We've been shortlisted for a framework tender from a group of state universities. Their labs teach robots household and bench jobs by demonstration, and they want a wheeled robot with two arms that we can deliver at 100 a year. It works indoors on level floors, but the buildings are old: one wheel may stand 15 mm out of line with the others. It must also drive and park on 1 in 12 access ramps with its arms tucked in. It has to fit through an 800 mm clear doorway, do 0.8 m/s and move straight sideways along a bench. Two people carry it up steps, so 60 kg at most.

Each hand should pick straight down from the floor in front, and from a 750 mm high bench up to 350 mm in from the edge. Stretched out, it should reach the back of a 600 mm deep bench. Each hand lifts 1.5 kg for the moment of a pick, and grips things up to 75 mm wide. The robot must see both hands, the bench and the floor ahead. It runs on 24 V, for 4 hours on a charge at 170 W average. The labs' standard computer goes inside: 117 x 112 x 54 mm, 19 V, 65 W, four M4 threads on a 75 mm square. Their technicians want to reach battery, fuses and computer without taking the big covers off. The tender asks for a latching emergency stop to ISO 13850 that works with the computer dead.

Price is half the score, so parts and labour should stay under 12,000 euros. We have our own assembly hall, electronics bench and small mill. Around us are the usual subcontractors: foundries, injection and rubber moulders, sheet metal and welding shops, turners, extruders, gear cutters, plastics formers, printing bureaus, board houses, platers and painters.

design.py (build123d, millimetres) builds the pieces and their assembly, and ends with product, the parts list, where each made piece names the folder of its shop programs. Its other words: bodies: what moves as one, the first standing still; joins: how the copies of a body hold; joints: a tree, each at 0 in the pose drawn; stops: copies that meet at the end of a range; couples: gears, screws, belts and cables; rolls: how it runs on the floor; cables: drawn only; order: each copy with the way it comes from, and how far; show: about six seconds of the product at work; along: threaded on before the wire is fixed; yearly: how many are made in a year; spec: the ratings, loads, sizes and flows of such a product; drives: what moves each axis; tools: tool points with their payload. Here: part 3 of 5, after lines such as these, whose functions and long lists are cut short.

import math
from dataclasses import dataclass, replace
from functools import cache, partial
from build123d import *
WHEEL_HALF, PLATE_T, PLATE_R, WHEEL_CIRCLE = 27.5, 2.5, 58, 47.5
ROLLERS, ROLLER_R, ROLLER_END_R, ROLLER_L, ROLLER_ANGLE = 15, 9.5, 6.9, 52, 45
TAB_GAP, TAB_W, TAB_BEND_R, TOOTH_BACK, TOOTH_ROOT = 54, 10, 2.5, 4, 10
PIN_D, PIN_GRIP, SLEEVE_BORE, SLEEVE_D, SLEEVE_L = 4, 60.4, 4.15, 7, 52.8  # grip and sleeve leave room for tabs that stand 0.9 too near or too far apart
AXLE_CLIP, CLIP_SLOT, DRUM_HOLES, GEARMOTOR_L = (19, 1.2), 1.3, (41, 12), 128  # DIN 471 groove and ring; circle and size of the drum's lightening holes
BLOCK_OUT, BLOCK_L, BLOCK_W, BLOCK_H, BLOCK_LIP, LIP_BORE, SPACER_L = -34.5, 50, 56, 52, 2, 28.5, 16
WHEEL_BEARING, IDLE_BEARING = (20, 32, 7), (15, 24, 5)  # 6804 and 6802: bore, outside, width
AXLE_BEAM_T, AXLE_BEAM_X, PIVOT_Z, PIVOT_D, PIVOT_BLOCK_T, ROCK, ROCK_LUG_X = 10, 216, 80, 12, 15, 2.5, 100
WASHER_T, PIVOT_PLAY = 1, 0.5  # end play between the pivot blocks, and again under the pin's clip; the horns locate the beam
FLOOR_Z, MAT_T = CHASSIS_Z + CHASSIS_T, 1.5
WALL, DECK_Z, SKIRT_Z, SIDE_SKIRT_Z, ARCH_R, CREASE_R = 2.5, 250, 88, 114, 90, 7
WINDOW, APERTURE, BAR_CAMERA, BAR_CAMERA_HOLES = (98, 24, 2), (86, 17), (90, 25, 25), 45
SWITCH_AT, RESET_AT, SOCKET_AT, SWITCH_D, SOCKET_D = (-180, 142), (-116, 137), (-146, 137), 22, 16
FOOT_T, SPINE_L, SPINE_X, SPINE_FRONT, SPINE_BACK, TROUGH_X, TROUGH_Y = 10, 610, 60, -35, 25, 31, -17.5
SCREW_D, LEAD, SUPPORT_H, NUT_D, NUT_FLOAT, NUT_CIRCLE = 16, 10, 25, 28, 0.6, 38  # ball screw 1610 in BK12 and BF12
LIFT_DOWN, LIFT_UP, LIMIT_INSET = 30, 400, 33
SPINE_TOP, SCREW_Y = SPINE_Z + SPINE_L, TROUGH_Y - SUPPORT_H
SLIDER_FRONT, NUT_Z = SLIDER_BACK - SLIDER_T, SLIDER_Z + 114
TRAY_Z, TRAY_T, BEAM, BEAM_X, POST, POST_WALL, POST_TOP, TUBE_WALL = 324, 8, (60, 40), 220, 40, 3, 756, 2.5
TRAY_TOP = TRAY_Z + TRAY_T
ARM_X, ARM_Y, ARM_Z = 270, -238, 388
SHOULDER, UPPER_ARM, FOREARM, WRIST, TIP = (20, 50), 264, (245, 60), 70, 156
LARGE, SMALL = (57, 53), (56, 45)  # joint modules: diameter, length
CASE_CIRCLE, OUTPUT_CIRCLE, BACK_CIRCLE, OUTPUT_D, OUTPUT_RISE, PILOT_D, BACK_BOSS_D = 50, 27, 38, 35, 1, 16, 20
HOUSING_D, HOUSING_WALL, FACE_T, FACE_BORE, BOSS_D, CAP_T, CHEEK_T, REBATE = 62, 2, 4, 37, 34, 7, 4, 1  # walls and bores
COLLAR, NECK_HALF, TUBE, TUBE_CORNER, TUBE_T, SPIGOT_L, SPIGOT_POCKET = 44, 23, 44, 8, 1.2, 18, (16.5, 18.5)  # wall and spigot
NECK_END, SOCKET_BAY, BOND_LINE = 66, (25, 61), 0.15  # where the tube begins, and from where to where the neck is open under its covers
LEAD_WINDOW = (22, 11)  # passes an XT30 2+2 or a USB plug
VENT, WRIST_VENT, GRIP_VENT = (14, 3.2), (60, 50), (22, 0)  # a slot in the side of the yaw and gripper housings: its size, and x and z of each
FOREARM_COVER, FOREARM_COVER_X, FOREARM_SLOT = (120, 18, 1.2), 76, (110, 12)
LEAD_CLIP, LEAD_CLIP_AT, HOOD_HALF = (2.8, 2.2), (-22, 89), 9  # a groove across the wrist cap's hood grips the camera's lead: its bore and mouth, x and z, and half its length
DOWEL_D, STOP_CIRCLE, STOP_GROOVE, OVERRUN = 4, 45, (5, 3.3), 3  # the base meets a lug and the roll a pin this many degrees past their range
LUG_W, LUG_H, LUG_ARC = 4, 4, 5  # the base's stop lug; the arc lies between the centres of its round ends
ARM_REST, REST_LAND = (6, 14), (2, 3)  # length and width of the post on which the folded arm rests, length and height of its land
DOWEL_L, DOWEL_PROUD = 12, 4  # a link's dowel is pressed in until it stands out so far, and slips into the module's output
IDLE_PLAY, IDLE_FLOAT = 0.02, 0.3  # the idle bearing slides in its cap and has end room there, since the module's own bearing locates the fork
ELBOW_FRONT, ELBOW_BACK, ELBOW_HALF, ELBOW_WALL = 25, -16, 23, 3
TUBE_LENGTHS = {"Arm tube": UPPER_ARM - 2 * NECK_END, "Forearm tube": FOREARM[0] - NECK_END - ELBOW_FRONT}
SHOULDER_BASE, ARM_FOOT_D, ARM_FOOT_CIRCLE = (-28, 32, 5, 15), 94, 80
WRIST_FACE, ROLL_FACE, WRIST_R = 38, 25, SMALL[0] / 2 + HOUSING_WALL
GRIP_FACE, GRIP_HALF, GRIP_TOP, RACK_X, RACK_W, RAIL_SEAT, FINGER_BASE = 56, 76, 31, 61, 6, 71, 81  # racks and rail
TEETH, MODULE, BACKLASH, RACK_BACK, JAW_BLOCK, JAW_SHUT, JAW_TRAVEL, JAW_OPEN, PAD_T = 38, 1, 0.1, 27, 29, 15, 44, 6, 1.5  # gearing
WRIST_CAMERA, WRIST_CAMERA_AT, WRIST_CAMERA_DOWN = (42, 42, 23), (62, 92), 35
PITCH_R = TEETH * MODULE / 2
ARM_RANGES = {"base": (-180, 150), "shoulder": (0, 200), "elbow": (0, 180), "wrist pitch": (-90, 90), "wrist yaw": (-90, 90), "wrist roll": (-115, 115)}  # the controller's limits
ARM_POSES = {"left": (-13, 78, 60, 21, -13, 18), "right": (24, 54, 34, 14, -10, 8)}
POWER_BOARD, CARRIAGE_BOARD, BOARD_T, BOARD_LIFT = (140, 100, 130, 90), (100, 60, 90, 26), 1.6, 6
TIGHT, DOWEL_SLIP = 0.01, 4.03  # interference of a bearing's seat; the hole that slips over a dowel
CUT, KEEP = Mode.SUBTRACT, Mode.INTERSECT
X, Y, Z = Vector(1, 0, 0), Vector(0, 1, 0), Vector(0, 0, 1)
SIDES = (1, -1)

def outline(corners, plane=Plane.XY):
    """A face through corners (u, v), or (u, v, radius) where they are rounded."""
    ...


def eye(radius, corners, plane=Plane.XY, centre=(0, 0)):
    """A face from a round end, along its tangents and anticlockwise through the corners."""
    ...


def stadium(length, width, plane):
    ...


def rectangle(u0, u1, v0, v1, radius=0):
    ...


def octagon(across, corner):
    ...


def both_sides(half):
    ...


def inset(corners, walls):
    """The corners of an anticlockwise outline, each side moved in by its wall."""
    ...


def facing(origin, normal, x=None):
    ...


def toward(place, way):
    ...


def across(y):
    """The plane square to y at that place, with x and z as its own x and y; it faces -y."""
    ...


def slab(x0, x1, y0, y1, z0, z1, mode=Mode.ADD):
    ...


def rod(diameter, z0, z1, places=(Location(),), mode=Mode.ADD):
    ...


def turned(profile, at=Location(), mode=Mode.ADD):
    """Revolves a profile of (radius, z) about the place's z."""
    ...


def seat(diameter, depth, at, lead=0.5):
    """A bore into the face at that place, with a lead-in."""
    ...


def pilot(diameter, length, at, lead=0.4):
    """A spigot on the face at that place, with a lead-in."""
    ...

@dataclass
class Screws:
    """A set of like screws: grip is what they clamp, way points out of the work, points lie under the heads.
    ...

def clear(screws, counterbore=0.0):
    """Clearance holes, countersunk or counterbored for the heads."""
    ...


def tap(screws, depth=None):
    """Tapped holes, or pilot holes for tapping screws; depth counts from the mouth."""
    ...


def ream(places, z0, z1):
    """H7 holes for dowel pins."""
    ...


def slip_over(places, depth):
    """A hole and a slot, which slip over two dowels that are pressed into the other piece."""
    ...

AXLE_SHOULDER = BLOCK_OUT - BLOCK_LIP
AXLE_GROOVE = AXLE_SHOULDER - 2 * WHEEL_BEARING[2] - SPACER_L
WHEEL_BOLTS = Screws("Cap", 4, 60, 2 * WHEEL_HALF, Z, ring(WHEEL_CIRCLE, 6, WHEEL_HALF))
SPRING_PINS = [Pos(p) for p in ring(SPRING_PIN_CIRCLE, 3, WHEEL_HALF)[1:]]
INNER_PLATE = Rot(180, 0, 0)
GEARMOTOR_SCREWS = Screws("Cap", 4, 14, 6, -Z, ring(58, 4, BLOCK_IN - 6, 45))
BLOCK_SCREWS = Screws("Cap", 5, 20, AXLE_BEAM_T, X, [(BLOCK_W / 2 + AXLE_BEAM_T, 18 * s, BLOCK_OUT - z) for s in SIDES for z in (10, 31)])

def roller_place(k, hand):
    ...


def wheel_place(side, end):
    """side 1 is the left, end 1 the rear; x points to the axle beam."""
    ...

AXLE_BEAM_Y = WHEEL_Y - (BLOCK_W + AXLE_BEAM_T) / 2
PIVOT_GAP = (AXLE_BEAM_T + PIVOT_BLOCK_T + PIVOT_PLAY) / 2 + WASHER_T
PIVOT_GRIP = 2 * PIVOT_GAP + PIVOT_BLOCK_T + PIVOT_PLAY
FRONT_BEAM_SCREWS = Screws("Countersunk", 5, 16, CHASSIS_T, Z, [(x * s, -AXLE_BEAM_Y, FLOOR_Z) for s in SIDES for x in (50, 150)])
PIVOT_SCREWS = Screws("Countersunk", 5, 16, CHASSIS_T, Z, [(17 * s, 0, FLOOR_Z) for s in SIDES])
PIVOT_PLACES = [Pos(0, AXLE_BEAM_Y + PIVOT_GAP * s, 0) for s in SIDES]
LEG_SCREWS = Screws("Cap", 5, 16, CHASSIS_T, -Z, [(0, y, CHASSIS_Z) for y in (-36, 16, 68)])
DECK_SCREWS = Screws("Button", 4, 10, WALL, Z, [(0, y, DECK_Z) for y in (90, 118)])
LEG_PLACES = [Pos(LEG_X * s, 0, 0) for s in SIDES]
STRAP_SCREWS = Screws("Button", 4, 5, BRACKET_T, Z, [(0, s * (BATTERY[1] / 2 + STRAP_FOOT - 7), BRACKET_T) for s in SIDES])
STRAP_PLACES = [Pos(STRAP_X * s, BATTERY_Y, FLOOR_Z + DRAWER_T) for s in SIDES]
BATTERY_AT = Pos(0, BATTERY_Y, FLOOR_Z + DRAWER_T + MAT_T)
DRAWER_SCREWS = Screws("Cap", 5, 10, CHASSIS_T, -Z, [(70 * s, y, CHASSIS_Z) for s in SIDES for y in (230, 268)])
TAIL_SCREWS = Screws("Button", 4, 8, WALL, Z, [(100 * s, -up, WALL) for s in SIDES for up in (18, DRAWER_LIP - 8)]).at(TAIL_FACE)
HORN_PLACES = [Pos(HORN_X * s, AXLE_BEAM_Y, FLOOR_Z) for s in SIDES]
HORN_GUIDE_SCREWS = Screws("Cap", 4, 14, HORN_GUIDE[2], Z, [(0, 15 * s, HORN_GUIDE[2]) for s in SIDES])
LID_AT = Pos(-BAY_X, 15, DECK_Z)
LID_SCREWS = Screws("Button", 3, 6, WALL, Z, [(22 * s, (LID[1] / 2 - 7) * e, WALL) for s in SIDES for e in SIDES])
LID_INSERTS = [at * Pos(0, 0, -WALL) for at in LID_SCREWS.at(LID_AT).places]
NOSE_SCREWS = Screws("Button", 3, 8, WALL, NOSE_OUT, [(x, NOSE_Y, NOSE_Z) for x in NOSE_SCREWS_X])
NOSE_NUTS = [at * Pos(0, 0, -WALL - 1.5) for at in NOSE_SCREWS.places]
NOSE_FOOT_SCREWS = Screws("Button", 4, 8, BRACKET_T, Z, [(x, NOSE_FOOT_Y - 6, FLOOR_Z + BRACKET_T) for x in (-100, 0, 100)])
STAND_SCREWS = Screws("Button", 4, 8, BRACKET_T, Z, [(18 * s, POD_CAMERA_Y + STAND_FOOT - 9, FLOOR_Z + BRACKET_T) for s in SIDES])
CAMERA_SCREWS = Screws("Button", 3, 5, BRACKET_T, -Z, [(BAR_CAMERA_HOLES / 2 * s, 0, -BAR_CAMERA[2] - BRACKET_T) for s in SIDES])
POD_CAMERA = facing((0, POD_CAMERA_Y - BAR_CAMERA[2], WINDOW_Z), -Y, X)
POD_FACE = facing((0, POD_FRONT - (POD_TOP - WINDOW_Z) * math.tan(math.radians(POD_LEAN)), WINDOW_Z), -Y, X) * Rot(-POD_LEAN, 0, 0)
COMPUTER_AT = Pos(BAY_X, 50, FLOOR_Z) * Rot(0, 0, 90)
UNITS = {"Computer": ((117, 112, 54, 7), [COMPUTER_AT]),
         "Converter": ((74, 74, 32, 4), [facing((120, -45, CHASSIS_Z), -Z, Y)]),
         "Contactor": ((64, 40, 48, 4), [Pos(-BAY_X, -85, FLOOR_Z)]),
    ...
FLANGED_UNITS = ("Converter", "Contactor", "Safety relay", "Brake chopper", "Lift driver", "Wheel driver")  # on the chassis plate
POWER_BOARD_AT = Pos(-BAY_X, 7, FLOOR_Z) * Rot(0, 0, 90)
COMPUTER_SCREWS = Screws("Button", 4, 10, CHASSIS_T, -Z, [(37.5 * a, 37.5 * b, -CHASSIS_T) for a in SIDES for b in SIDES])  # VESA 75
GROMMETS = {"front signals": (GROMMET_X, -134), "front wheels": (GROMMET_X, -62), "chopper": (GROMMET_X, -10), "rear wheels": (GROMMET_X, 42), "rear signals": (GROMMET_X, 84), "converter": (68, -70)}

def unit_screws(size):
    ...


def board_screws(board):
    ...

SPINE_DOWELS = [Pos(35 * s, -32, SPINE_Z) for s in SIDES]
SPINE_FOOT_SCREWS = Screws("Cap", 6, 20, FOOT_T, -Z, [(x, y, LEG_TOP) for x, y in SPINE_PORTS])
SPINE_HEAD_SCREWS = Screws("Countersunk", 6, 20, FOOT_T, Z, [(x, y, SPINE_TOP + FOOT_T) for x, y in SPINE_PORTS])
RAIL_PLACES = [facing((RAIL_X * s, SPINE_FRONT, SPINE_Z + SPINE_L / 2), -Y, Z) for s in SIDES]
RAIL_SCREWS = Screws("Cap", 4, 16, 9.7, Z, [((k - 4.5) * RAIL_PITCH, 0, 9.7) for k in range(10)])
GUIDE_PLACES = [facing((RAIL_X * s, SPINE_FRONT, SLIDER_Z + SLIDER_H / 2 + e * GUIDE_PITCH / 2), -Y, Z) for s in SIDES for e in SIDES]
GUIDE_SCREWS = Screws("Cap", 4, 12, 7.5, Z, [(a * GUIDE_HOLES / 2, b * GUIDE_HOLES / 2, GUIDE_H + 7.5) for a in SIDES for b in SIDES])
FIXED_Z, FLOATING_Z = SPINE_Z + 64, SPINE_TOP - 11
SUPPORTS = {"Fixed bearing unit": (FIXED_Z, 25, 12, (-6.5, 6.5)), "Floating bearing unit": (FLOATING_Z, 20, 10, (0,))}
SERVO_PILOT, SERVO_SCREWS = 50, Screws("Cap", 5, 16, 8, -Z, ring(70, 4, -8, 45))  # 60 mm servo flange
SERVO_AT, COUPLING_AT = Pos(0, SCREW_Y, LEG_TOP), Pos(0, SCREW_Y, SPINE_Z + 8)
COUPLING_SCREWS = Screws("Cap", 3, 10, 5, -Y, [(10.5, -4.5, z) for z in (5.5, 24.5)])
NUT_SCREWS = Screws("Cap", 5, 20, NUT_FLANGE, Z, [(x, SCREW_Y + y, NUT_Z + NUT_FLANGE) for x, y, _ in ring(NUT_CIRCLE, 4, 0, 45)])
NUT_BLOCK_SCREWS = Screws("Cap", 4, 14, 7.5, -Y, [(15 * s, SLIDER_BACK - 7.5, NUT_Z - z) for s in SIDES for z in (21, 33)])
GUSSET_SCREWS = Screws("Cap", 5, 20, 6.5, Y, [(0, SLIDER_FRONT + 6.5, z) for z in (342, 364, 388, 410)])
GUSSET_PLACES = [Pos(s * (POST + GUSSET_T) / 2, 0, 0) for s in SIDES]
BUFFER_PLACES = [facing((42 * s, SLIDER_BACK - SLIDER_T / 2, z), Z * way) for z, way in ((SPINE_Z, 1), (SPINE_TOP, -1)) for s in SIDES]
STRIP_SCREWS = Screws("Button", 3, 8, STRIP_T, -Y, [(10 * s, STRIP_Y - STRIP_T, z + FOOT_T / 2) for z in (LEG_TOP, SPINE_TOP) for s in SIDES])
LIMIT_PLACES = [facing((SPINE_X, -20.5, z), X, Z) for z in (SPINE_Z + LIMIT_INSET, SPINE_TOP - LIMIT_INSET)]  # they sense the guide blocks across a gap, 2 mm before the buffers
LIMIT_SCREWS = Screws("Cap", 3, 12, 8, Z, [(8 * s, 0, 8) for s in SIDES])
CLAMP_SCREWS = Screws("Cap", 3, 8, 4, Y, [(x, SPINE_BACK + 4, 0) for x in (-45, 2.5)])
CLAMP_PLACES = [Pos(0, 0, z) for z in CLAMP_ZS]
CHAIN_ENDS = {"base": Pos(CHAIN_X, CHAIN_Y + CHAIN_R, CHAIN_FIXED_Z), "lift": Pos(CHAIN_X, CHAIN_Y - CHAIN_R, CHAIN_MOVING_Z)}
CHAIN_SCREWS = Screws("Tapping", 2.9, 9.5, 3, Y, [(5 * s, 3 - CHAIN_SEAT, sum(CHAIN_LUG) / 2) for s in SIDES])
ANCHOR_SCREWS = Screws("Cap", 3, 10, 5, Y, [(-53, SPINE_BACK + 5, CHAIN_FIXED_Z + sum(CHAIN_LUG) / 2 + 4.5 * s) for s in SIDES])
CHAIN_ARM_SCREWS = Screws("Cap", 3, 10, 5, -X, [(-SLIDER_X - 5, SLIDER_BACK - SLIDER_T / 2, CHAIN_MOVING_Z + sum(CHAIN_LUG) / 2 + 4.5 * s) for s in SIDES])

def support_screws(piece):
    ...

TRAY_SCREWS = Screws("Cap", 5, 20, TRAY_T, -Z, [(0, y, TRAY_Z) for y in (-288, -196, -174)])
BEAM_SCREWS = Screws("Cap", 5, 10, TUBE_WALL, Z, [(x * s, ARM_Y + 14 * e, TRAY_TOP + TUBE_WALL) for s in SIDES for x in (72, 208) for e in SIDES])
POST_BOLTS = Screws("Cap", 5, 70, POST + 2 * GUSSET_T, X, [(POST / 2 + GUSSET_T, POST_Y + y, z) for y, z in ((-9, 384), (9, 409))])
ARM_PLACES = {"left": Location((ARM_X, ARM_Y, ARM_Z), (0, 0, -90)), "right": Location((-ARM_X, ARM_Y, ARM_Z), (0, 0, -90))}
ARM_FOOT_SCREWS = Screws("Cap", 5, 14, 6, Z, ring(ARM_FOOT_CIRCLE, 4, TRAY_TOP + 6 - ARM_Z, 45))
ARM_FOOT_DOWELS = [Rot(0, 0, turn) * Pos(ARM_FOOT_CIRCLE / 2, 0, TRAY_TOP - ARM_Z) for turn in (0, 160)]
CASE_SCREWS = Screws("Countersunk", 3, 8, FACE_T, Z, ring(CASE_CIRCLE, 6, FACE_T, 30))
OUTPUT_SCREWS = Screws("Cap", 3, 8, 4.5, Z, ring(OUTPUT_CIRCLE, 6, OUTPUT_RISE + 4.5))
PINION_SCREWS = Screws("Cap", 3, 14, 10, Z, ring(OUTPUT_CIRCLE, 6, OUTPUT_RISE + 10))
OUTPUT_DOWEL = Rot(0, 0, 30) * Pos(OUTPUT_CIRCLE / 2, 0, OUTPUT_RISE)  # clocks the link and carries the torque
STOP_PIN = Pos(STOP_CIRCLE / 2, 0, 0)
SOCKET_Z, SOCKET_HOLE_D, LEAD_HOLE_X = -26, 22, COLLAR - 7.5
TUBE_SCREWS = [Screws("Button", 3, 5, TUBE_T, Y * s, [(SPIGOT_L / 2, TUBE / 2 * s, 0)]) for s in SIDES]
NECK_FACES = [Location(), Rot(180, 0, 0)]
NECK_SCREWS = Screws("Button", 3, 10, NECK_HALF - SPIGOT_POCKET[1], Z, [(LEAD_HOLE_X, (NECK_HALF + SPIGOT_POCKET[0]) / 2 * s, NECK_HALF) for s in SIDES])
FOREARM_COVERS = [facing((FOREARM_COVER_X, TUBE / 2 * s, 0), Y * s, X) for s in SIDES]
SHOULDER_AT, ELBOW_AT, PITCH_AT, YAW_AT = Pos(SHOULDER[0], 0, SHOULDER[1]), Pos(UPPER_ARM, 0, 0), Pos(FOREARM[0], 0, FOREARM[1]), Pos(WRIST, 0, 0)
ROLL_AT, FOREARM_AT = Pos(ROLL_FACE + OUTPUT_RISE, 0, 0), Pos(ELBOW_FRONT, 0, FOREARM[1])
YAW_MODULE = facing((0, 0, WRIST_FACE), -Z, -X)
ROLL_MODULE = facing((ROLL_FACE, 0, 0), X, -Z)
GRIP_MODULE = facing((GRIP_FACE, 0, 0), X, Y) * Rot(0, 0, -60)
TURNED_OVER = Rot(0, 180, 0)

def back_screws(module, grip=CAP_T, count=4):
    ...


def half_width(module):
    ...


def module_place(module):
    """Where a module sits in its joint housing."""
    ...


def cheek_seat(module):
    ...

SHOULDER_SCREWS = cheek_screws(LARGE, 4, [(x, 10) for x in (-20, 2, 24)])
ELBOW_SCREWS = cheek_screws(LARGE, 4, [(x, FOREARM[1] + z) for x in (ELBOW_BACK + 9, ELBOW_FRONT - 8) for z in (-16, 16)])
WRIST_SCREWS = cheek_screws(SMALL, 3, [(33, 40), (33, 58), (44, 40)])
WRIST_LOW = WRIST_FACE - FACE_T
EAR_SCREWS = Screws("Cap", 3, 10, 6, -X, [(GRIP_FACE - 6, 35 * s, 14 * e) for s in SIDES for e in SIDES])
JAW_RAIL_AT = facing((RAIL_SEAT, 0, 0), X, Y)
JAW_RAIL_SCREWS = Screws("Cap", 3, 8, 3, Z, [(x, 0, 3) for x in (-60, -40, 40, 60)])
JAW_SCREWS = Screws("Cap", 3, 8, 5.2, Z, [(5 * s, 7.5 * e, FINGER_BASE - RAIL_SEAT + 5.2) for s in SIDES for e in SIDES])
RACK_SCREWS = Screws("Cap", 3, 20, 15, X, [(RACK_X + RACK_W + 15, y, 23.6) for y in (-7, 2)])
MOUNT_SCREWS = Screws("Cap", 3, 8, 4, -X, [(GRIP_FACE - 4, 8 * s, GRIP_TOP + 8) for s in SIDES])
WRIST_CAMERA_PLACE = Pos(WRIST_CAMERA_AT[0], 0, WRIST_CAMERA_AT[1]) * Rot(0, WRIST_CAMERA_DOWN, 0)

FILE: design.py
WRIST_CAMERA_SCREWS = Screws("Cap", 3, 8, 4, -X, [(-4, 10 * s, 0) for s in SIDES])
RACK_ENDS, GRIP_FLOOR = (-65, 14), FACE_T + 5


def module_threads(module):
    return CASE_SCREWS.threads() + back_screws(module).threads()


def make_module_case(module):
    r, length = module[0] / 2, module[1]
    with BuildPart() as part:
        turned([(0, -8), (OUTPUT_D / 2 + 0.05, -8), (OUTPUT_D / 2 + 0.05, 0), (r - 0.5, 0), (r, -0.5), (r, 12 - length), (r - 0.4, 11.5 - length), (r, 11 - length), (r, 1 - length), (r - 1, -length), (BACK_BOSS_D / 2, -length), (BACK_BOSS_D / 2, -length - 1), (0, -length - 1)])
        for s in SIDES:
            slab(r - 6, r, 0.5 * s, 6 * s, SOCKET_Z - 7, SOCKET_Z + 7, CUT)  # keyed XT30 2+2 sockets, in and out
        tap(CASE_SCREWS)
        tap(back_screws(module))
    return part.part


def make_module_output():
    with BuildPart() as part:
        rod(OUTPUT_D, -7.95, OUTPUT_RISE)
        seat(PILOT_D, 2, Pos(0, 0, OUTPUT_RISE), 0.3)
        tap(OUTPUT_SCREWS)
        rod(DOWEL_SLIP, -DOWEL_PROUD - 0.5, 0, [OUTPUT_DOWEL], CUT)
    return part.part


def module_seat(module, at, depth):
    """The bore that takes a module from behind, with the opening and the screws in the wall before it."""
    seat(module[0] + 0.1, depth, at * Pos(0, 0, -depth) * TURNED_OVER)
    rod(FACE_BORE, 0, FACE_T, [at], CUT)
    clear(CASE_SCREWS.at(at))


def output_boss(at, length, play=0.08):
    """The boss and pilot that bolt to a module's output; the pilot's play lets the dowel in beside it."""
    rod(BOSS_D, OUTPUT_RISE, OUTPUT_RISE + length, [at])
    pilot(PILOT_D - play, 1.5, at * Pos(0, 0, OUTPUT_RISE) * TURNED_OVER)


def output_holes(at, counterbore):
    """For the screws and the dowel of a module's output."""
    clear(OUTPUT_SCREWS.at(at), counterbore)
    ream([at * OUTPUT_DOWEL], 0, OUTPUT_SCREWS.grip + counterbore)


def stop_groove(at, joint):
    """In the face that turns over the stop lug or pin, which meets its ends just past the joint's range."""
    (low, high), (width, depth), face = ARM_RANGES[joint], STOP_GROOVE, FACE_T + 1
    extra = OVERRUN + (LUG_ARC / 2 if joint == "base" else math.degrees((DOWEL_D - width) / STOP_CIRCLE))
    ends = [at * Rot(0, 0, turn) for turn in (-high - extra, extra - low)]
    section = rectangle((STOP_CIRCLE - width) / 2, (STOP_CIRCLE + width) / 2, face, face + depth)
    revolve(outline(section, Plane(ends[0] * Plane.XZ.location)), Axis(at), high - low + 2 * extra, mode=CUT)
    rod(width, face, face + depth, [end * STOP_PIN for end in ends], CUT)


def socket_bay():
    """Right through a joint's neck: finger and thumb push the plugs straight into the module's sockets."""
    return outline(rectangle(*SOCKET_BAY, -SPIGOT_POCKET[0], SPIGOT_POCKET[0], 5.5))


def make_socket_cover():
    """Completes the neck over the socket bay; the leads leave by its rounded window."""
    (start, end), (length, width), (side, floor) = SOCKET_BAY, LEAD_WINDOW, SPIGOT_POCKET
    with BuildPart() as part:
        slab(start, COLLAR, -NECK_HALF, NECK_HALF, floor, NECK_HALF)
        extrude(outline(both_sides([(side + 0.7, floor), (side + 0.7, floor + 0.3), (TUBE / 2 - TUBE_CORNER, TUBE / 2)]), Plane.YZ.offset(COLLAR)), end - COLLAR)
        slab(start + 0.3, end - 0.3, -NECK_HALF, NECK_HALF, floor, NECK_HALF, KEEP)
        extrude(outline(rectangle(LEAD_HOLE_X - width / 2, LEAD_HOLE_X + width / 2, -length / 2, length / 2, 3)), NECK_HALF, mode=CUT)
        fillet(part.edges(Select.LAST).filter_by(Plane.XY), 1.2)
        clear(NECK_SCREWS)
    return part.part


def tube_spigot(at, through):
    """The spigot that is bonded into an arm tube, hollow for the cables."""
    section = inset(octagon(TUBE, TUBE_CORNER), TUBE_T + BOND_LINE)
    with BuildPart(mode=Mode.PRIVATE) as spigot:
        extrude(outline(section, Plane.YZ), SPIGOT_L)
        chamfer(spigot.edges().group_by(Axis.X)[-1], 0.8)
    add(at * spigot.part)
    y, z = SPIGOT_POCKET
    extrude(at * outline(rectangle(-y, y, -z, z, 6.5), Plane.YZ.offset(-through)), through + SPIGOT_L, mode=CUT)
    for screws in TUBE_SCREWS:
        tap(screws.at(at), 10)


FOOT_LOW = TRAY_TOP - ARM_Z
ARM_FOOT_PROFILE = [(HOUSING_D / 2 - 0.5, FACE_T), (HOUSING_D / 2, FACE_T - 0.5), (HOUSING_D / 2, FOOT_LOW + 6), (ARM_FOOT_D / 2, FOOT_LOW + 6), (ARM_FOOT_D / 2, FOOT_LOW)]


def stop_lug():
    """Its ends are rounded like those of the groove, and bear over their whole width."""
    with BuildSketch(Plane.XY.offset(FACE_T)) as sketch:
        with BuildLine(mode=Mode.PRIVATE):
            middle = CenterArc((0, 0), STOP_CIRCLE / 2, -LUG_ARC / 2, LUG_ARC)
        SlotArc(middle, STOP_GROOVE[0])
        Circle((STOP_CIRCLE + LUG_W) / 2, mode=KEEP)
        Circle((STOP_CIRCLE - LUG_W) / 2, mode=CUT)
    return sketch.sketch


def make_arm_foot():
    with BuildPart() as part:
        turned([(0, FACE_T), *ARM_FOOT_PROFILE, (0, FOOT_LOW)])
        module_seat(LARGE, Location(), -FOOT_LOW)
        rod(SOCKET_HOLE_D, 20, 35, [facing((0, 0, SOCKET_Z), X)], CUT)
        extrude(stop_lug(), LUG_H)
        slip_over(ARM_FOOT_DOWELS, ARM_FOOT_SCREWS.grip)
        clear(ARM_FOOT_SCREWS)
    return part.part


def make_shoulder_base():
    """The folded arm rests on the post with the metal of its neck, which keeps the way of the leads open."""
    (back, front, low, high), (length, width), (land, step) = SHOULDER_BASE, ARM_REST, REST_LAND
    rest_x, rest_z = SHOULDER[0] - SOCKET_BAY[0], SHOULDER[1] - NECK_HALF
    with BuildPart() as part:
        slab(back, front, -cheek_seat(LARGE), cheek_seat(LARGE), low, high)
        slab(rest_x, rest_x + length, -width / 2, width / 2, high, rest_z - step)
        slab(rest_x, rest_x + land, -width / 2, width / 2, rest_z - step, rest_z)
        output_boss(Location(), low - OUTPUT_RISE)
        output_holes(Location(), high)
        stop_groove(Location(), "base")
        for screws in SHOULDER_SCREWS.values():
            tap(screws)
    return part.part


def make_joint_housing(module):
    half, r = half_width(module), module[0] / 2 + HOUSING_WALL
    with BuildSketch(across(0)) as neck:
        Circle(r)
        Rectangle(COLLAR, 2 * NECK_HALF, align=(Align.MIN, Align.CENTER))
        fillet([v for v in neck.vertices() if 0 < v.X < r - 1], 8.5)
    with BuildPart() as part:
        rod(2 * r, -half, half, [facing((0, 0, 0), Y, X)])
        extrude(neck.sketch, NECK_HALF, both=True)
        extrude(outline(octagon(TUBE, TUBE_CORNER), Plane.YZ.offset(COLLAR)), NECK_END - COLLAR)
        tube_spigot(Pos(NECK_END, 0, 0), NECK_END - SOCKET_BAY[1] + 7)
        module_seat(module, module_place(module), 2 * half - FACE_T)
        extrude(socket_bay(), NECK_HALF, both=True, mode=CUT)
        for s, face in zip(SIDES, NECK_FACES):
            slab(*SOCKET_BAY, -NECK_HALF, NECK_HALF, SPIGOT_POCKET[1] * s, NECK_HALF * s, CUT)
            tap(NECK_SCREWS.at(face))
    return part.part

def idle_cap_profiles():
    """Outside and inside of the cap, from its outer face at z = 0 to the module's back."""
    r, hub, seat_r, width = SMALL[0] / 2 - 0.2, BACK_CIRCLE / 2 + 5, (IDLE_BEARING[1] + IDLE_PLAY) / 2, IDLE_BEARING[2]
    floor = -width - IDLE_FLOAT
    return [(hub - 0.5, 0), (hub, -0.5), (hub, -width), (r, -width), (r, -CAP_T)], [(seat_r + 0.4, 0), (seat_r, -0.4), (seat_r, floor), (BACK_BOSS_D / 2 + 0.02, floor), (BACK_BOSS_D / 2 + 0.02, -CAP_T)]


def cap_place(module):
    return Pos(0, 0, -module[1] - CAP_T) * TURNED_OVER


def make_idle_cap():
    outside, inside = idle_cap_profiles()
    with BuildPart() as part:
        turned(outside + inside[::-1])
        clear(back_screws(LARGE).at(cap_place(LARGE).inverse()))
    return part.part


def tube_ends(piece):
    return [Location(), Pos(TUBE_LENGTHS[piece], 0, 0) * TURNED_OVER]


def make_arm_tube(piece="Arm tube"):
    section = octagon(TUBE, TUBE_CORNER)
    with BuildPart() as part:
        extrude(outline(section, Plane.YZ), TUBE_LENGTHS[piece])
        extrude(outline(inset(section, TUBE_T), Plane.YZ), TUBE_LENGTHS[piece], mode=CUT)
        for screws in TUBE_SCREWS:
            for at in tube_ends(piece):
                clear(screws.at(at))
    return part.part


def forearm_slot():
    return stadium(*FOREARM_SLOT, Plane(FOREARM_COVERS[0]))


def make_forearm_tube():
    """With a slot in each side, through which the leads are drawn and laid."""
    with BuildPart() as part:
        add(make_arm_tube("Forearm tube"))
        extrude(forearm_slot(), -TUBE, mode=CUT)
    return part.part


def make_forearm_cover():
    """Snaps into a slot of the forearm, whose face is z = 0."""
    (length, width, thickness), edge = FOREARM_COVER, FOREARM_SLOT[1] / 2 - 0.2
    barb = [(edge - 0.9, 0), (edge, 0), (edge, -TUBE_T - 0.1), (edge + 0.6, -TUBE_T - 0.1), (edge + 0.6, -TUBE_T - 0.9), (edge - 0.1, -TUBE_T - 3), (edge - 0.9, -TUBE_T - 3)]
    with BuildPart() as part:
        extrude(outline(rectangle(-length / 2, length / 2, -width / 2, width / 2, 2)), thickness)
        for s in SIDES:
            for end in SIDES:
                extrude(outline([(y * s, z) for y, z in barb], Plane.YZ.offset(end * (FOREARM_SLOT[0] / 2 - 11))), 5, both=True)
    return part.part


def cheek(module, side, shape, centre, rebate, screws):
    """One side of a fork. Side 1 bolts to the module's output; side -1 has the journal for the idle bearing."""
    inner, at = half_width(module) + 1, Pos(centre[0], 0, centre[1])
    with BuildPart() as part:
        extrude(eye(*shape, across(inner * side), centre), -CHEEK_T * side)
        slab(-100, 100, inner * side, (inner + REBATE) * side, *rebate, CUT)
        clear(screws[side])
        if side > 0:
            output_boss(at * module_place(module), FACE_T)
            output_holes(at * module_place(module), CHEEK_T)
        else:
            rod(17.5, 0, 1, [at * facing((0, -inner, 0), Y)])
            pilot(IDLE_BEARING[0] + TIGHT, IDLE_BEARING[2] + 0.3, at * facing((0, 1 - inner, 0), Y))
    return part.part


def make_shoulder_cheek(side):
    back, front, low, high = SHOULDER_BASE
    return cheek(LARGE, side, (24, [(-9, 32, 25), (back, high + 1, 3), (back, low), (front, low), (front + 1, high + 2)]), SHOULDER, (0, high), SHOULDER_SCREWS)


def make_elbow_cheek(side):
    low, high = FOREARM[1] - ELBOW_HALF, FOREARM[1] + ELBOW_HALF
    return cheek(LARGE, side, (28, [(ELBOW_FRONT, low), (ELBOW_FRONT, high, 2), (ELBOW_BACK, high, 3)]), (0, 0), (low, 100), ELBOW_SCREWS)


def make_wrist_cheek(side):
    return cheek(SMALL, side, (21, [(31, 22, 20), (43, WRIST_LOW, 4), (52, WRIST_LOW, 2), (52, 64, 3), (26, 64, 6)]), (0, 0), (WRIST_LOW, 100), WRIST_SCREWS)


def make_elbow_block():
    half, low, high = cheek_seat(LARGE), FOREARM[1] - ELBOW_HALF, FOREARM[1] + ELBOW_HALF
    with BuildPart() as part:
        extrude(outline([(ELBOW_BACK, low), (ELBOW_FRONT, low), (ELBOW_FRONT, high), (ELBOW_BACK, high, 2)], across(0)), half, both=True)
        tube_spigot(FOREARM_AT, ELBOW_WALL)
        extrude(outline(rectangle(5 - half, half - 5, low + 2.5, high - 2.5, 6), Plane.YZ.offset(ELBOW_BACK)), ELBOW_FRONT - ELBOW_BACK - ELBOW_WALL, mode=CUT)
        for screws in ELBOW_SCREWS.values():
            tap(screws)
    return part.part


def vent(x, z):
    return stadium(*VENT, Plane((x, 0, z), X, Y))


def make_wrist_head():
    """The yaw module's housing, with a forked tail between the wrist's cheeks."""
    half, gap = cheek_seat(SMALL), 22
    with BuildSketch(Plane.XY.offset(WRIST_LOW)) as tail:
        add(eye(WRIST_R, [(54, half), (28, half), (28, gap), (WRIST, gap), (WRIST, -gap), (28, -gap), (28, -half), (54, -half)], centre=(WRIST, 0)))
        with Locations((WRIST, 0)):
            Circle(WRIST_R)
        fillet([v for v in tail.vertices() if abs(v.Y) < gap + 1 and 30 < v.X < WRIST], 5.2)
    with BuildPart() as part:
        rod(2 * WRIST_R, WRIST_LOW, WRIST_FACE + SMALL[1], [YAW_AT])
        extrude(tail.sketch, 30)
        module_seat(SMALL, YAW_AT * YAW_MODULE, SMALL[1])
        slab(28, WRIST, -6.5, 6.5, WRIST_FACE + 18, 100, CUT)
        extrude(vent(*WRIST_VENT), WRIST_R + 1, mode=CUT)
        for screws in WRIST_SCREWS.values():
            tap(screws)
    return part.part


def make_wrist_cap():
    """Closes the yaw module, hoods its leads, and holds the camera's lead between its two bows."""
    top, (bore, mouth), (x, z) = WRIST_FACE + SMALL[1], LEAD_CLIP, LEAD_CLIP_AT
    with BuildPart() as part:
        turned([(0, top + 4), (WRIST_R, top + 4, 1.5), (WRIST_R, top), (BACK_BOSS_D / 2 + 0.3, top), (BACK_BOSS_D / 2 + 0.3, top + 1.5), (0, top + 1.5)])
        extrude(outline([(-8, top + 3), (-24, top + 10, 6), (-36, top + 10, 4), (-36, top), (2 - WRIST_R, top), (2 - WRIST_R, top + 3)], across(0)), HOOD_HALF, both=True)
        slab(-40, -27, -6.5, 6.5, top, top + 7, CUT)
        rod(bore, -HOOD_HALF, HOOD_HALF, [facing((x, 0, z), Y, Z)], CUT)
        slab(x - mouth / 2, x + mouth / 2, -HOOD_HALF, HOOD_HALF, z, top + 10, CUT)
        clear(back_screws(SMALL, 4, 2).at(YAW_MODULE))
    return part.part


def make_roll_bracket():
    """An angle from the yaw module's output down to the roll module's face."""
    low, high = SMALL[0] / 2 + 0.3, WRIST_LOW - 1
    with BuildPart() as part:
        extrude(eye(19, [(ROLL_FACE, -25), (ROLL_FACE + FACE_T, -25), (ROLL_FACE + FACE_T, 25), (ROLL_FACE, 25)], Plane.XY.offset(low)), high - low)
        extrude(eye(HOUSING_D / 2, [(25, low - 4), (25, high), (-25, high), (-25, low - 4)], Plane.YZ.offset(ROLL_FACE)), FACE_T)
        output_boss(YAW_MODULE, FACE_T)
        output_holes(YAW_MODULE, 5)
        ream([ROLL_MODULE * STOP_PIN], 0, FACE_T)
        rod(FACE_BORE, 0, FACE_T, [ROLL_MODULE], CUT)
        clear(CASE_SCREWS.at(ROLL_MODULE))
    return part.part


def make_roll_cover():
    back, top, r = ROLL_FACE - SMALL[1], SMALL[0] / 2 - 0.2, HOUSING_D / 2 - 0.5
    with BuildPart() as part:
        extrude(eye(r, [(r, 12), (26, top), (-26, top), (-r, 12)], Plane.YZ.offset(back - 4)), SMALL[1] + 3.7)
        chamfer(part.edges().group_by(Axis.X)[0], 3.5)
        extrude(eye(r - 2, [(r - 2, 11.5), (24, top + 1), (-24, top + 1), (2 - r, 11.5)], Plane.YZ.offset(back)), SMALL[1], mode=CUT)
        rod(BACK_BOSS_D + 0.6, -SMALL[1] - 1.5, 0, [ROLL_MODULE], CUT)
        slab(ROLL_FACE + SOCKET_Z - 9, ROLL_FACE + SOCKET_Z + 9, -7, 7, -40, 0, CUT)
        clear(back_screws(SMALL, 4, 2).at(ROLL_MODULE))
    return part.part


def make_gripper_housing():
    with BuildPart() as part:
        rod(2 * WRIST_R, FACE_T, GRIP_FACE, [facing((0, 0, 0), X)])
        extrude(outline(both_sides([(14, -GRIP_TOP + 3.4), (40, -18, 4), (40, 18, 4), (14, GRIP_TOP - 3.4)]), Plane.YZ.offset(GRIP_FACE)), -EAR_SCREWS.grip)
        output_boss(ROLL_AT.inverse() * ROLL_MODULE, FACE_T)
        seat(SMALL[0] + 0.1, GRIP_FACE - GRIP_FLOOR, GRIP_MODULE)
        output_holes(ROLL_AT.inverse() * ROLL_MODULE, 5)
        stop_groove(ROLL_AT.inverse() * ROLL_MODULE, "wrist roll")
        clear(EAR_SCREWS)
        extrude(vent(*GRIP_VENT), WRIST_R + 1, mode=CUT)
        rod(SOCKET_HOLE_D, 20, 35, [GRIP_MODULE * facing((0, 0, SOCKET_Z), X)], CUT)
    return part.part


def make_gripper_frame():
    """A plate with two lips that back the racks, and a rib for the rail, whose ends stop the jaws."""
    front, end = GRIP_FACE + FACE_T, JAW_SHUT + JAW_TRAVEL + JAW_BLOCK / 2
    plan = both_sides([(46, -GRIP_TOP, 4), (GRIP_HALF, -9, 2), (GRIP_HALF, 9, 2), (46, GRIP_TOP, 4), (15, GRIP_TOP, 6), (15, GRIP_TOP + 14, 4)])
    with BuildPart() as part:
        extrude(outline(plan, Plane.YZ.offset(GRIP_FACE)), FACE_T)
        for s in SIDES:
            slab(front, RACK_X + RACK_W - 0.5, -44, 44, (RACK_BACK + 0.1) * s, GRIP_TOP * s)
            slab(front, RAIL_SEAT, (PITCH_R + 4) * s, GRIP_HALF * s, -5, 5)
            slab(RAIL_SEAT, FINGER_BASE - 2, end * s, GRIP_HALF * s, -5, 5)
        rod(FACE_BORE, 0, FACE_T, [GRIP_MODULE], CUT)
        clear(CASE_SCREWS.at(GRIP_MODULE))
        rod(9, 0, RACK_W + 1, CASE_SCREWS.at(GRIP_MODULE).places, CUT)
        tap(EAR_SCREWS, FACE_T)
        tap(MOUNT_SCREWS, FACE_T)
        tap(JAW_RAIL_SCREWS.at(JAW_RAIL_AT))
    return part.part


def pinion_teeth():
    """Involute teeth of 20 degrees; one points along x."""
    base, involute = PITCH_R * math.cos(math.radians(20)), lambda a: math.tan(a) - a
    half = lambda r: (math.pi * MODULE / 2 - BACKLASH) / (2 * PITCH_R) + involute(math.radians(20)) - involute(math.acos(min(base / r, 1)))
    radii = [PITCH_R - 1.25 * MODULE, PITCH_R - 0.2 * MODULE, PITCH_R + MODULE]
    flanks = [[(r * math.cos(t), r * math.sin(t)) for r in radii[::-s] for t in [math.tau * k / TEETH + s * half(r)]] for k in range(TEETH) for s in (-1, 1)]
    with BuildSketch() as sketch:
        with BuildLine():
            for flank, following in zip(flanks, flanks[1:] + flanks[:1]):
                ThreePointArc(*flank)
                Line(flank[-1], following[0])
        make_face()
    return sketch.sketch


PINION_Z = RACK_X - GRIP_FACE


def make_pinion():
    with BuildPart() as part:
        extrude(Pos(0, 0, PINION_Z) * pinion_teeth(), RACK_W, dir=Z)
        output_boss(Location(), PINION_Z - OUTPUT_RISE, 0.04)
        clear(PINION_SCREWS)
    return part.part


def rack_gaps():
    pitch = math.pi * MODULE
    return [y for k in range(-20, 20) if RACK_ENDS[0] - 1 < (y := k * pitch - JAW_SHUT) < RACK_ENDS[1] - 2]


def make_rack():
    flank, half = math.tan(math.radians(20)) * MODULE, (math.pi * MODULE / 2 + BACKLASH) / 2
    with BuildPart() as part:
        slab(RACK_X, RACK_X + RACK_W, *RACK_ENDS, PITCH_R - MODULE, RACK_BACK)
        with BuildSketch(Plane.YZ.offset(RACK_X)):
            with Locations(*[(y, PITCH_R) for y in rack_gaps()]):
                Polygon(*both_sides([(half + flank, -MODULE), (half - 1.25 * flank, 1.25 * MODULE)]), align=None)
        extrude(amount=RACK_W, mode=CUT)
        tap(RACK_SCREWS, RACK_W)
    return part.part


FINGER_IN, FINGER_ROOT, FINGER_TIP = PAD_T - JAW_SHUT, FINGER_BASE + 8, 3.5
FINGER_POCKETS = [(FINGER_ROOT + 1, FINGER_ROOT + 19), (FINGER_ROOT + 21, FINGER_ROOT + 41)]
DRIVER_WAY, RACK_WAY_X, JAW_WAY_X = 6.4, FINGER_ROOT + 5, FINGER_ROOT + 44  # the screws' bores leave the wedge as open channels with square ends: their width, and where they begin


def make_finger():
    """A ribbed wedge on the jaw's block, with a leg back to its rack. y = 0 is the block's middle."""
    with BuildPart() as part:
        root = rectangle(FINGER_IN, JAW_BLOCK / 2, -GRIP_TOP, GRIP_TOP, 2)
        extrude(outline(root, Plane.YZ.offset(FINGER_BASE)), FINGER_ROOT - FINGER_BASE)
        loft([outline(root, Plane.YZ.offset(FINGER_ROOT)), outline(rectangle(FINGER_IN, FINGER_IN + 5, -FINGER_TIP, FINGER_TIP, 2), Plane.YZ.offset(TIP))])
        slab(RACK_X + RACK_W, FINGER_BASE, -12, 12, PITCH_R + 0.5, GRIP_TOP)
        for s in SIDES:
            for x0, x1 in FINGER_POCKETS:
                edge = lambda x: s * (GRIP_TOP - 4 - (GRIP_TOP - FINGER_TIP) * (x - FINGER_ROOT) / (TIP - FINGER_ROOT))
                extrude(outline([(x0, s), (x1, s), (x1, edge(x1)), (x0, edge(x0))], across(FINGER_IN + 3)), -30, mode=CUT)
        clear(JAW_SCREWS.at(JAW_RAIL_AT), TIP)
        clear(RACK_SCREWS, TIP)
        r, (_, rib), (rib_end, _) = DRIVER_WAY / 2, *FINGER_POCKETS
        for _, y, z in JAW_SCREWS.at(JAW_RAIL_AT).points:
            if y > 0:
                extrude(outline(rectangle(y - r, GRIP_TOP, z - r, z + r, 3), Plane.YZ.offset(rib)), rib_end - rib, mode=CUT)
            else:
                extrude(outline(rectangle(y - r, GRIP_TOP, z - math.copysign(r, z), math.copysign(GRIP_TOP, z), 3), Plane.YZ.offset(JAW_WAY_X)), TIP - JAW_WAY_X, mode=CUT)
        for _, y, z in RACK_SCREWS.points:
            slab(RACK_WAY_X, rib, y - r, y + r, z - DRIVER_WAY, GRIP_TOP, CUT)
            extrude(outline(rectangle(y - r, y + r, z - r, z + GRIP_TOP, 3), Plane.YZ.offset(rib)), TIP - rib, mode=CUT)
    return part.part


def make_finger_pad():
    start = FINGER_ROOT + 12
    wide = GRIP_TOP - 2 - (GRIP_TOP - FINGER_TIP) * 12 / (TIP - FINGER_ROOT)
    with BuildPart() as part:
        extrude(outline([(start, -wide, 2), (TIP - 1, -2), (TIP - 1, 2), (start, wide, 2)], across(FINGER_IN)), PAD_T)
    return part.part


def make_camera_mount():
    corner = lambda x, z: tuple((WRIST_CAMERA_PLACE * Pos(x, 0, z)).position)[::2]
    with BuildPart() as part:
        extrude(outline([(GRIP_FACE, GRIP_TOP + 2), (GRIP_FACE, GRIP_TOP + 22, 4), corner(0, -26), corner(0, 12), corner(-4, 12), (*corner(-4, -30), 4), (GRIP_FACE - 4, GRIP_TOP + 15, 4), (GRIP_FACE - 4, GRIP_TOP + 2)], across(0)), 15, both=True)
        clear(MOUNT_SCREWS)
        clear(WRIST_CAMERA_SCREWS.at(WRIST_CAMERA_PLACE))
    return part.part


def make_wrist_camera():
    """Its back is x = 0."""
    with BuildPart() as part:
        extrude(outline(rectangle(-WRIST_CAMERA[0] / 2, WRIST_CAMERA[0] / 2, -WRIST_CAMERA[1] / 2, WRIST_CAMERA[1] / 2, 6), Plane.YZ), WRIST_CAMERA[2])
        rod(9, -1, 0, [facing((WRIST_CAMERA[2], 9 * s, 0), X) for s in SIDES], CUT)
        slab(4, 8, -WRIST_CAMERA[0] / 2, 4 - WRIST_CAMERA[0] / 2, -6, 6, CUT)
        tap(WRIST_CAMERA_SCREWS)
    return part.part


# ---------------------------------------------------------------- where each copy goes, and in which order

PLACES, BODIES, JOINS, JOINTS, COUPLES, DRIVES, TOOLS, CABLES, SCREW_KINDS, ORDER = {}, {"base": []}, [], [], [], [], [], [], {}, []


def tidy(vector):
    return [round(c, 5) + 0.0 for c in Vector(vector)]


def copy_of(piece, body, place):
    PLACES.setdefault(piece, []).append(place)
    BODIES.setdefault(body, []).append(f"{piece}-{len(PLACES[piece])}")
    return BODIES[body][-1]


def join(a, b, how):
    JOINS.append([a, b, how])


def hinge(name, on, place, axis, span=None, **words):
    JOINTS.append({"name": name, "type": "hinge", "on": on, "moves": name, "at": tidy(place.position), "axis": tidy(toward(place, axis)), **({"range": list(span)} if span else {}), **words})


class Stage:
    """Steps of assembly. A named stage is a group that is built aside."""

    def __init__(self, name=None):
        self.name, self.steps = name, [] if name else ORDER

    def step(self, copies, way=None, travel=0):
        self.steps.append({"put": copies, **({"from": tidy(way), "travel": travel} if way else {})})
        return copies

    def put(self, piece, body, place=Location(), way=Z, travel=60, path=None):
        """One copy; way is where it comes from, in its own frame, or path gives several moves from its place outward."""
        if path:
            self.steps.append({"put": [copy_of(piece, body, place)], "path": [tidy(move) for move in path]})
            return self.steps[-1]["put"][0]
        return self.step([copy_of(piece, body, place)], toward(place, way), travel)[0]

    def unit(self, parts, way, travel=60):
        """The parts of one bought unit, as (piece, body, place); way is in the first one's frame."""
        return self.step([copy_of(*p) for p in parts], toward(parts[0][2], way), travel)

    def several(self, piece, body, places, way=Z, travel=20):
        return self.step([copy_of(piece, body, at) for at in places], toward(places[0], way), travel)

    def dowel(self, length, body, places, into):
        """Pins that stand on their places, pressed into that copy."""
        for pin in self.several(f"Dowel pin {DOWEL_D}x{length}", body, places, Z, length + 6):
            join(pin, into, "press")

    def screw(self, screws, body, place=Location(), aside=None):
        """A set of screws; aside is the way from which they are brought before their holes."""
        SCREW_KINDS[screws.name] = screws
        self.several(screws.name, body, screws.at(place).places, Z, screws.length + 2)
        if aside:
            step = self.steps[-1]
            step["path"] = [tidy(Vector(step.pop("from")) * step.pop("travel")), tidy(toward(place, aside))]

    def take(self, group, way, travel):
        """A group that was built aside."""
        self.steps.append({"group": group.name, "steps": group.steps})
        self.step([f"@{group.name}"], way, travel)


def build_wheel(name, hand, place):
    """Axle, plates, drum and rollers."""
    stage, plate = Stage(name), "Mecanum wheel plate " + ("right hand" if hand > 0 else "left hand")
    axle = stage.put("Wheel axle", name, place)
    hub = Stage(name + " hub")
    drum = hub.put("Wheel drum", name, place)
    for at in (place * INNER_PLATE, place):
        disc = hub.put(plate, name, at, Z, 30)
        for pin in hub.several("Spring pin", name, [at * spot for spot in SPRING_PINS]):
            join(pin, drum, "press")
            join(pin, disc, "press")
    stage.take(hub, toward(place, Z), 30)
    stage.screw(WHEEL_BOLTS, name, place)
    rollers = []
    for k in range(ROLLERS):
        at, body = place * roller_place(k, hand), f"{name} roller {k + 1}"
        moulded = Stage(body)
        sleeve, roller = moulded.put("Roller sleeve", body, at), moulded.put("Mecanum roller", body, at)
        join(roller, sleeve, "overmould")
        stage.take(moulded, toward(at, X), 25)
        stage.put("Roller pin", name, at * Pos(0, 0, TAB_GAP / 2 + PLATE_T), Z, 65)
        stage.put("Roller clip", name, at * Pos(0, 0, TAB_GAP / 2 + PLATE_T - PIN_GRIP - 0.625) * Rot(0, 0, 180), -X, 8)
        rollers.append((body, at, roller))
    return stage, axle, rollers


def build_axle(end, body):
    """A beam with two bearing blocks, wheels and gearmotors."""
    stage = Stage("front axle" if end < 0 else "rear axle")
    beam = stage.put("Front beam" if end < 0 else "Rocker beam", body)
    for side in SIDES:
        name, at = f"{'front' if end < 0 else 'rear'} {'left' if side > 0 else 'right'} wheel", wheel_place(side, end)
        corner, width, rings = Stage(name + " drive"), WHEEL_BEARING[2], []
        block = corner.put("Bearing block", body, at)
        for z in (AXLE_SHOULDER - width, AXLE_GROOVE):
            if rings:
                corner.put("Bearing spacer", body, at * Pos(0, 0, z + width), -Z)
                corner.put("Axle spacer", name, at * Pos(0, 0, z + width), -Z)
            rings.append(corner.unit([("Wheel bearing outer ring", body, at * Pos(0, 0, z)), ("Wheel bearing inner ring", name, at * Pos(0, 0, z))], -Z))
            join(rings[-1][0], block, "press")
        wheel, axle, rollers = build_wheel(name, -side * end, at)
        corner.take(wheel, toward(at, Z), 70)
        for _, inner in rings:
            join(inner, axle, "press")
        join(corner.put("Axle circlip", name, at * Pos(0, 0, AXLE_GROOVE - AXLE_CLIP[1]), -Z, 25), axle, "snap")
        corner.put("Bearing spacer", body, at * Pos(0, 0, AXLE_GROOVE - SPACER_L), -Z, 25)
        motor = corner.unit([("Wheel gearmotor", body, at), ("Wheel gearmotor shaft", name, at)], -Z, 45)
        corner.screw(GEARMOTOR_SCREWS, body, at)
        stage.take(corner, toward(at, -X), 100)
        stage.screw(BLOCK_SCREWS, body, at)
        hinge(name, body, at, Z * side)
        for roller, roller_at, _ in rollers:
            hinge(roller, name, roller_at, Z)
        DRIVES.append({"joint": name, "by": motor, "rated": 5, "peak": 12, "speed": 750, "brake": True})
        WHEELS.append([name, *[r[2] for r in rollers]])
    return stage, beam


def mount_unit(stage, piece, body):
    size, places = UNITS[piece]
    for at in places:
        stage.put(piece, body, at, Z, size[2] + 10)
        stage.screw(unit_screws(size), body, at)


def mount_board(stage, piece, board, body, place):
    screws = board_screws(board)
    stage.several("Board spacer", body, [place * Pos(x, y) for x, y, _ in screws.points])
    stage.put(piece, body, place * Pos(0, 0, BOARD_LIFT))
    stage.screw(replace(screws, length=5), body, place)


def mount_panel_part(stage, piece, nut, place):
    part = stage.put(piece, "base", place, Z, 50)
    stage.put(nut, "base", place * Pos(0, 0, -WALL - 4), -Z, 45)
    return part


def build_base(stage):
    plate = stage.put("Chassis plate", "base")
    for grommet in stage.several("Grommet", "base", [Pos(*at, FLOOR_Z) for at in GROMMETS.values()]):
        join(grommet, plate, "snap")
    stage.take(build_axle(-1, "base")[0], -Z, 120)
    stage.screw(FRONT_BEAM_SCREWS, "base")
    rear, beam = build_axle(1, "rocker")
    pivot = facing((0, AXLE_BEAM_Y, PIVOT_Z), -Y, X)
    join(rear.put("Pivot bush", "rocker", pivot * Pos(0, 0, -AXLE_BEAM_T / 2), Z, 15), beam, "press")
    for s, at in zip(SIDES, PIVOT_PLACES):
        rear.put("Thrust washer", "rocker", pivot * Pos(0, 0, -s * ((AXLE_BEAM_T + WASHER_T) / 2 + 0.02) - WASHER_T / 2), Z * -s, 10)
        rear.put("Pivot block", "base", at, Y * s, 20)
    reach = PIVOT_GAP + PIVOT_BLOCK_T / 2
    rear.put("Pivot pin", "base", pivot * Pos(0, 0, reach), Z, 55)
    rear.put("Pivot clip", "base", pivot * Pos(0, 0, reach - PIVOT_GRIP - 1.125) * Rot(0, 0, 90), -X, 20)
    stage.take(rear, -Z, 120)
    JOINTS.insert(0, {"name": "rocker", "type": "hinge", "on": "base", "moves": "rocker", "at": tidy(pivot.position), "axis": [0, 1, 0], "range": [-ROCK, ROCK], "holds_by": "load"})  # the floor under the rear wheels sets it
    STOPS.extend({"joint": "rocker", "at": ROCK * s, "between": [beam, plate]} for s in SIDES)
    for at in PIVOT_PLACES:
        stage.screw(PIVOT_SCREWS, "base", at)
    for at in HORN_PLACES:
        stage.put("Horn guide", "base", at, Z, 25)
        stage.screw(HORN_GUIDE_SCREWS, "base", at)
    for at in LEG_PLACES:
        stage.put("Column leg", "base", at, Z, 140)
        stage.screw(LEG_SCREWS, "base", at)
    bracket = Stage("nose bracket")
    sheet = bracket.put("Nose bracket", "base")
    for nut in bracket.several("Clinch nut", "base", NOSE_NUTS):
        join(nut, sheet, "press")
    stage.take(bracket, Z, 60)
    stage.screw(NOSE_FOOT_SCREWS, "base")
    stage.put("Camera stand", "base")
    stage.screw(STAND_SCREWS, "base")
    stage.put("Bar depth camera", "base", POD_CAMERA)
    stage.screw(CAMERA_SCREWS, "base", POD_CAMERA)
    for piece in FLANGED_UNITS:
        mount_unit(stage, piece, "base")
    mount_board(stage, "Power board", POWER_BOARD, "base", POWER_BOARD_AT)
    top = Stage("base shell")
    shell = top.put("Base shell", "base")
    mount_panel_part(top, "Main switch", "Panel nut 22", Pos(*SWITCH_AT, DECK_Z))
    mount_panel_part(top, "Reset button", "Panel nut 16", Pos(*RESET_AT, DECK_Z))
    inlet = mount_panel_part(top, "Charging socket", "Panel nut 16", Pos(*SOCKET_AT, DECK_Z))
    join(top.put("Socket cap", "base", Pos(*SOCKET_AT, DECK_Z), Z, 12), inlet, "press")
    for insert in top.several("Lid insert", "base", LID_INSERTS, -Z, 8):
        join(insert, shell, "press")
    stage.take(top, Z, 200)
    stage.screw(NOSE_SCREWS, "base")
    for at in LEG_PLACES:
        stage.screw(DECK_SCREWS, "base", at)
    join(stage.put("Camera window", "base", POD_FACE * Pos(0, 0, WINDOW[2]), Z, 10), shell, "glue")  # centred on the camera behind it


def close_base(stage):
    """The computer goes in by the tail, and the leads are plugged in through the tail and the deck; then the battery slides in, and the lid goes on."""
    stage.put("Computer", "base", COMPUTER_AT, path=[Z * 32, Y * 92, X * -90, Y * 200])
    stage.screw(COMPUTER_SCREWS, "base", COMPUTER_AT)
    drawer = Stage("battery drawer")
    sheet = drawer.put("Battery drawer", "base")
    join(drawer.put("Battery mat", "base", BATTERY_AT * Pos(0, 0, -MAT_T)), sheet, "glue")
    drawer.put("Battery", "base", BATTERY_AT)
    for at in STRAP_PLACES:
        drawer.put("Battery strap", "base", at, Z, 100)
        drawer.screw(STRAP_SCREWS, "base", at)
    drawer.put("Drawer cover", "base", Location(), Y, 110)
    drawer.screw(TAIL_SCREWS, "base")
    stage.take(drawer, Y, 200)
    stage.screw(DRAWER_SCREWS, "base")
    stage.put("Fuse lid", "base", LID_AT, Z, 20)
    stage.screw(LID_SCREWS, "base", LID_AT)

def build_column():
    """Spine, rails, screw and motor, with the carriage's frame on them."""
    stage, axis = Stage("column"), Pos(0, SCREW_Y, 0)
    spine = stage.put("Spine", "base")
    for at in RAIL_PLACES:
        stage.put("Lift rail", "base", at)
        stage.screw(RAIL_SCREWS, "base", at)
    for at in GUIDE_PLACES[1::2] + GUIDE_PLACES[::2]:
        stage.put("Lift guide block", "lift", at, X, 600)
    drive = Stage("ball screw")
    screw, nut = drive.unit([("Ball screw", "lift screw", axis), ("Ball nut", "lift", Location())], Z)
    drive.put("Nut block", "lift", Location(), -Z, 150)
    drive.put("Fixed bearing unit", "base", axis * Pos(0, 0, FIXED_Z), -Z)
    join(drive.put("Lock nut", "lift screw", axis * Pos(0, 0, FIXED_Z - 20.55), -Z), screw, "clamp")  # runs on the journal's M12 x 1 thread and is then clamped
    drive.put("Floating bearing unit", "base", axis * Pos(0, 0, FLOATING_Z), Z)
    coupling = drive.put("Jaw coupling", "lift screw", COUPLING_AT, -Z)
    stage.take(drive, -Y, 80)
    for piece, (z, *_) in SUPPORTS.items():
        stage.screw(support_screws(piece), "base", axis * Pos(0, 0, z))
    neck = Stage("slider")
    slider = neck.put("Slider", "lift")
    for at in GUSSET_PLACES:
        neck.put("Gusset", "lift", at, -Y, 40)
        neck.screw(GUSSET_SCREWS, "lift", at)
    stage.take(neck, -Y, 60)
    for at in GUIDE_PLACES:
        stage.screw(GUIDE_SCREWS, "lift", at)
    stage.screw(NUT_BLOCK_SCREWS, "lift")
    stage.screw(NUT_SCREWS, "lift", aside=Z * 200 - Y * 50)
    stage.dowel(DOWEL_L, "base", [at * Pos(0, 0, 6) * TURNED_OVER for at in SPINE_DOWELS], spine)  # they set the motor's bore in line with the screw
    for piece, screws, buffers, way, span in (("Column foot", SPINE_FOOT_SCREWS, BUFFER_PLACES[:2], -Z, -LIFT_DOWN), ("Column head", SPINE_HEAD_SCREWS, BUFFER_PLACES[2:], Z, LIFT_UP)):
        end = Stage(piece.lower())
        end.put(piece, "base")
        STOPS.append({"joint": "lift", "at": span, "between": [slider, end.several("Rubber buffer", "base", buffers)[0]]})
        stage.take(end, way, 50)
        stage.screw(screws, "base")
    motor = stage.unit([("Lift servo motor", "base", SERVO_AT), ("Lift motor shaft", "lift screw", SERVO_AT)], -Z, 40)
    stage.screw(SERVO_SCREWS, "base", SERVO_AT)
    stage.screw(COUPLING_SCREWS, "lift screw", COUPLING_AT)
    join(coupling, screw, "clamp")
    join(coupling, motor[1], "clamp")
    for at in LIMIT_PLACES:
        stage.put("Limit switch", "base", at)
        stage.screw(LIMIT_SCREWS, "base", at)
    for at in CLAMP_PLACES:
        stage.put("Cable clamp", "base", at, Y, 20)
        stage.screw(CLAMP_SCREWS, "base", at)
    for body, piece, screws in (("base", "Chain anchor", ANCHOR_SCREWS), ("lift", "Chain arm", CHAIN_ARM_SCREWS)):
        end = Stage(piece.lower())
        end.put(piece, body)
        end.put("Energy chain end", body, CHAIN_ENDS[body], Y, 20)
        end.screw(CHAIN_SCREWS, body, CHAIN_ENDS[body])
        stage.take(end, -X, 40)
        stage.screw(screws, body)
    stage.put("Slot strip", "base", Location(), -Y, 180)
    stage.screw(STRIP_SCREWS, "base")
    tray = Stage("carriage plate")
    plate = tray.put("Carriage plate", "lift")
    tray.dowel(DOWEL_L, "lift", [at * dowel * Pos(0, 0, -TRAY_T) for at in ARM_PLACES.values() for dowel in ARM_FOOT_DOWELS], plate)
    tray.put("Carriage beam", "lift")
    tray.screw(BEAM_SCREWS, "lift")
    stage.take(tray, -Z, 220)
    for at in GUSSET_PLACES:
        stage.screw(TRAY_SCREWS, "lift", at)
    stage.put("Torso post", "lift", Location(), Z, 60)
    stage.screw(POST_BOLTS, "lift")
    stage.several("Post nut", "lift", [at * Pos(0, 0, -POST_BOLTS.grip) * TURNED_OVER for at in POST_BOLTS.places])
    JOINTS.append({"name": "lift", "type": "slide", "on": "base", "moves": "lift", "at": [0, SPINE_FRONT, NUT_Z], "axis": [0, 0, 1], "range": [-LIFT_DOWN, LIFT_UP]})
    hinge("lift screw", "base", axis * Pos(0, 0, FIXED_Z), Z)
    COUPLES.append({"follows": "lift screw", "drive": "lift", "ratio": -360 / LEAD, "between": [screw, nut], "unit": True})
    DRIVES.append({"joint": "lift", "by": motor, "rated": 360, "peak": 1080, "speed": 150, "brake": True})
    return stage


def arm_frames(side):
    base, shoulder, elbow, pitch, yaw, roll = ARM_POSES[side]
    frames = [ARM_PLACES[side] * Rot(0, 0, base)]
    for step in (SHOULDER_AT * Rot(0, shoulder - 180, 0), ELBOW_AT * Rot(0, 180 - elbow, 0), PITCH_AT * Rot(0, pitch, 0), YAW_AT * Rot(0, 0, yaw), ROLL_AT * Rot(roll, 0, 0)):
        frames.append(frames[-1] * step)
    return frames


def fit_module(stage, module, joint, case_body, case_at, output_body, output_at, speed):
    size, (rated, peak) = ("Large", (9, 27)) if module == LARGE else ("Small", (3, 7))
    parts = stage.unit([(f"{size} joint module", case_body, case_at), (f"{size} module output", output_body, output_at)], -Z, 70)
    stage.screw(CASE_SCREWS, case_body, case_at)
    DRIVES.append({"joint": joint, "by": parts, "rated": rated, "peak": peak, "speed": speed, "brake": False})


def fit_link(stage, piece, body, place, output_at, stop_at=None):
    """A piece that bolts to a module's output. Its pins are pressed in first, on the bench, so that no press force goes through the module."""
    pinned = Stage(f"{body} {piece.lower()}")
    link = pinned.put(piece, body, place)
    pinned.dowel(DOWEL_L, body, [output_at * OUTPUT_DOWEL * Pos(0, 0, DOWEL_L - DOWEL_PROUD) * TURNED_OVER], link)
    if stop_at:
        pinned.dowel(8, body, [stop_at * STOP_PIN], link)
    stage.take(pinned, toward(output_at, Z), 30)
    stage.screw(OUTPUT_SCREWS, body, output_at)
    return link


def build_joint(module, joint, body, place, fork_body, fork_at, speed):
    """A joint housing with its module and the cap for the idle bearing."""
    stage, at = Stage(joint + " housing"), place * module_place(module)
    housing = stage.put("Joint housing" if module == LARGE else "Wrist housing", body, place)
    fit_module(stage, module, joint, body, at, fork_body, fork_at * module_place(module), speed)
    stage.put("Idle cap", body, at * cap_place(module), Z, 20)
    stage.screw(back_screws(module), body, at)
    return stage, housing
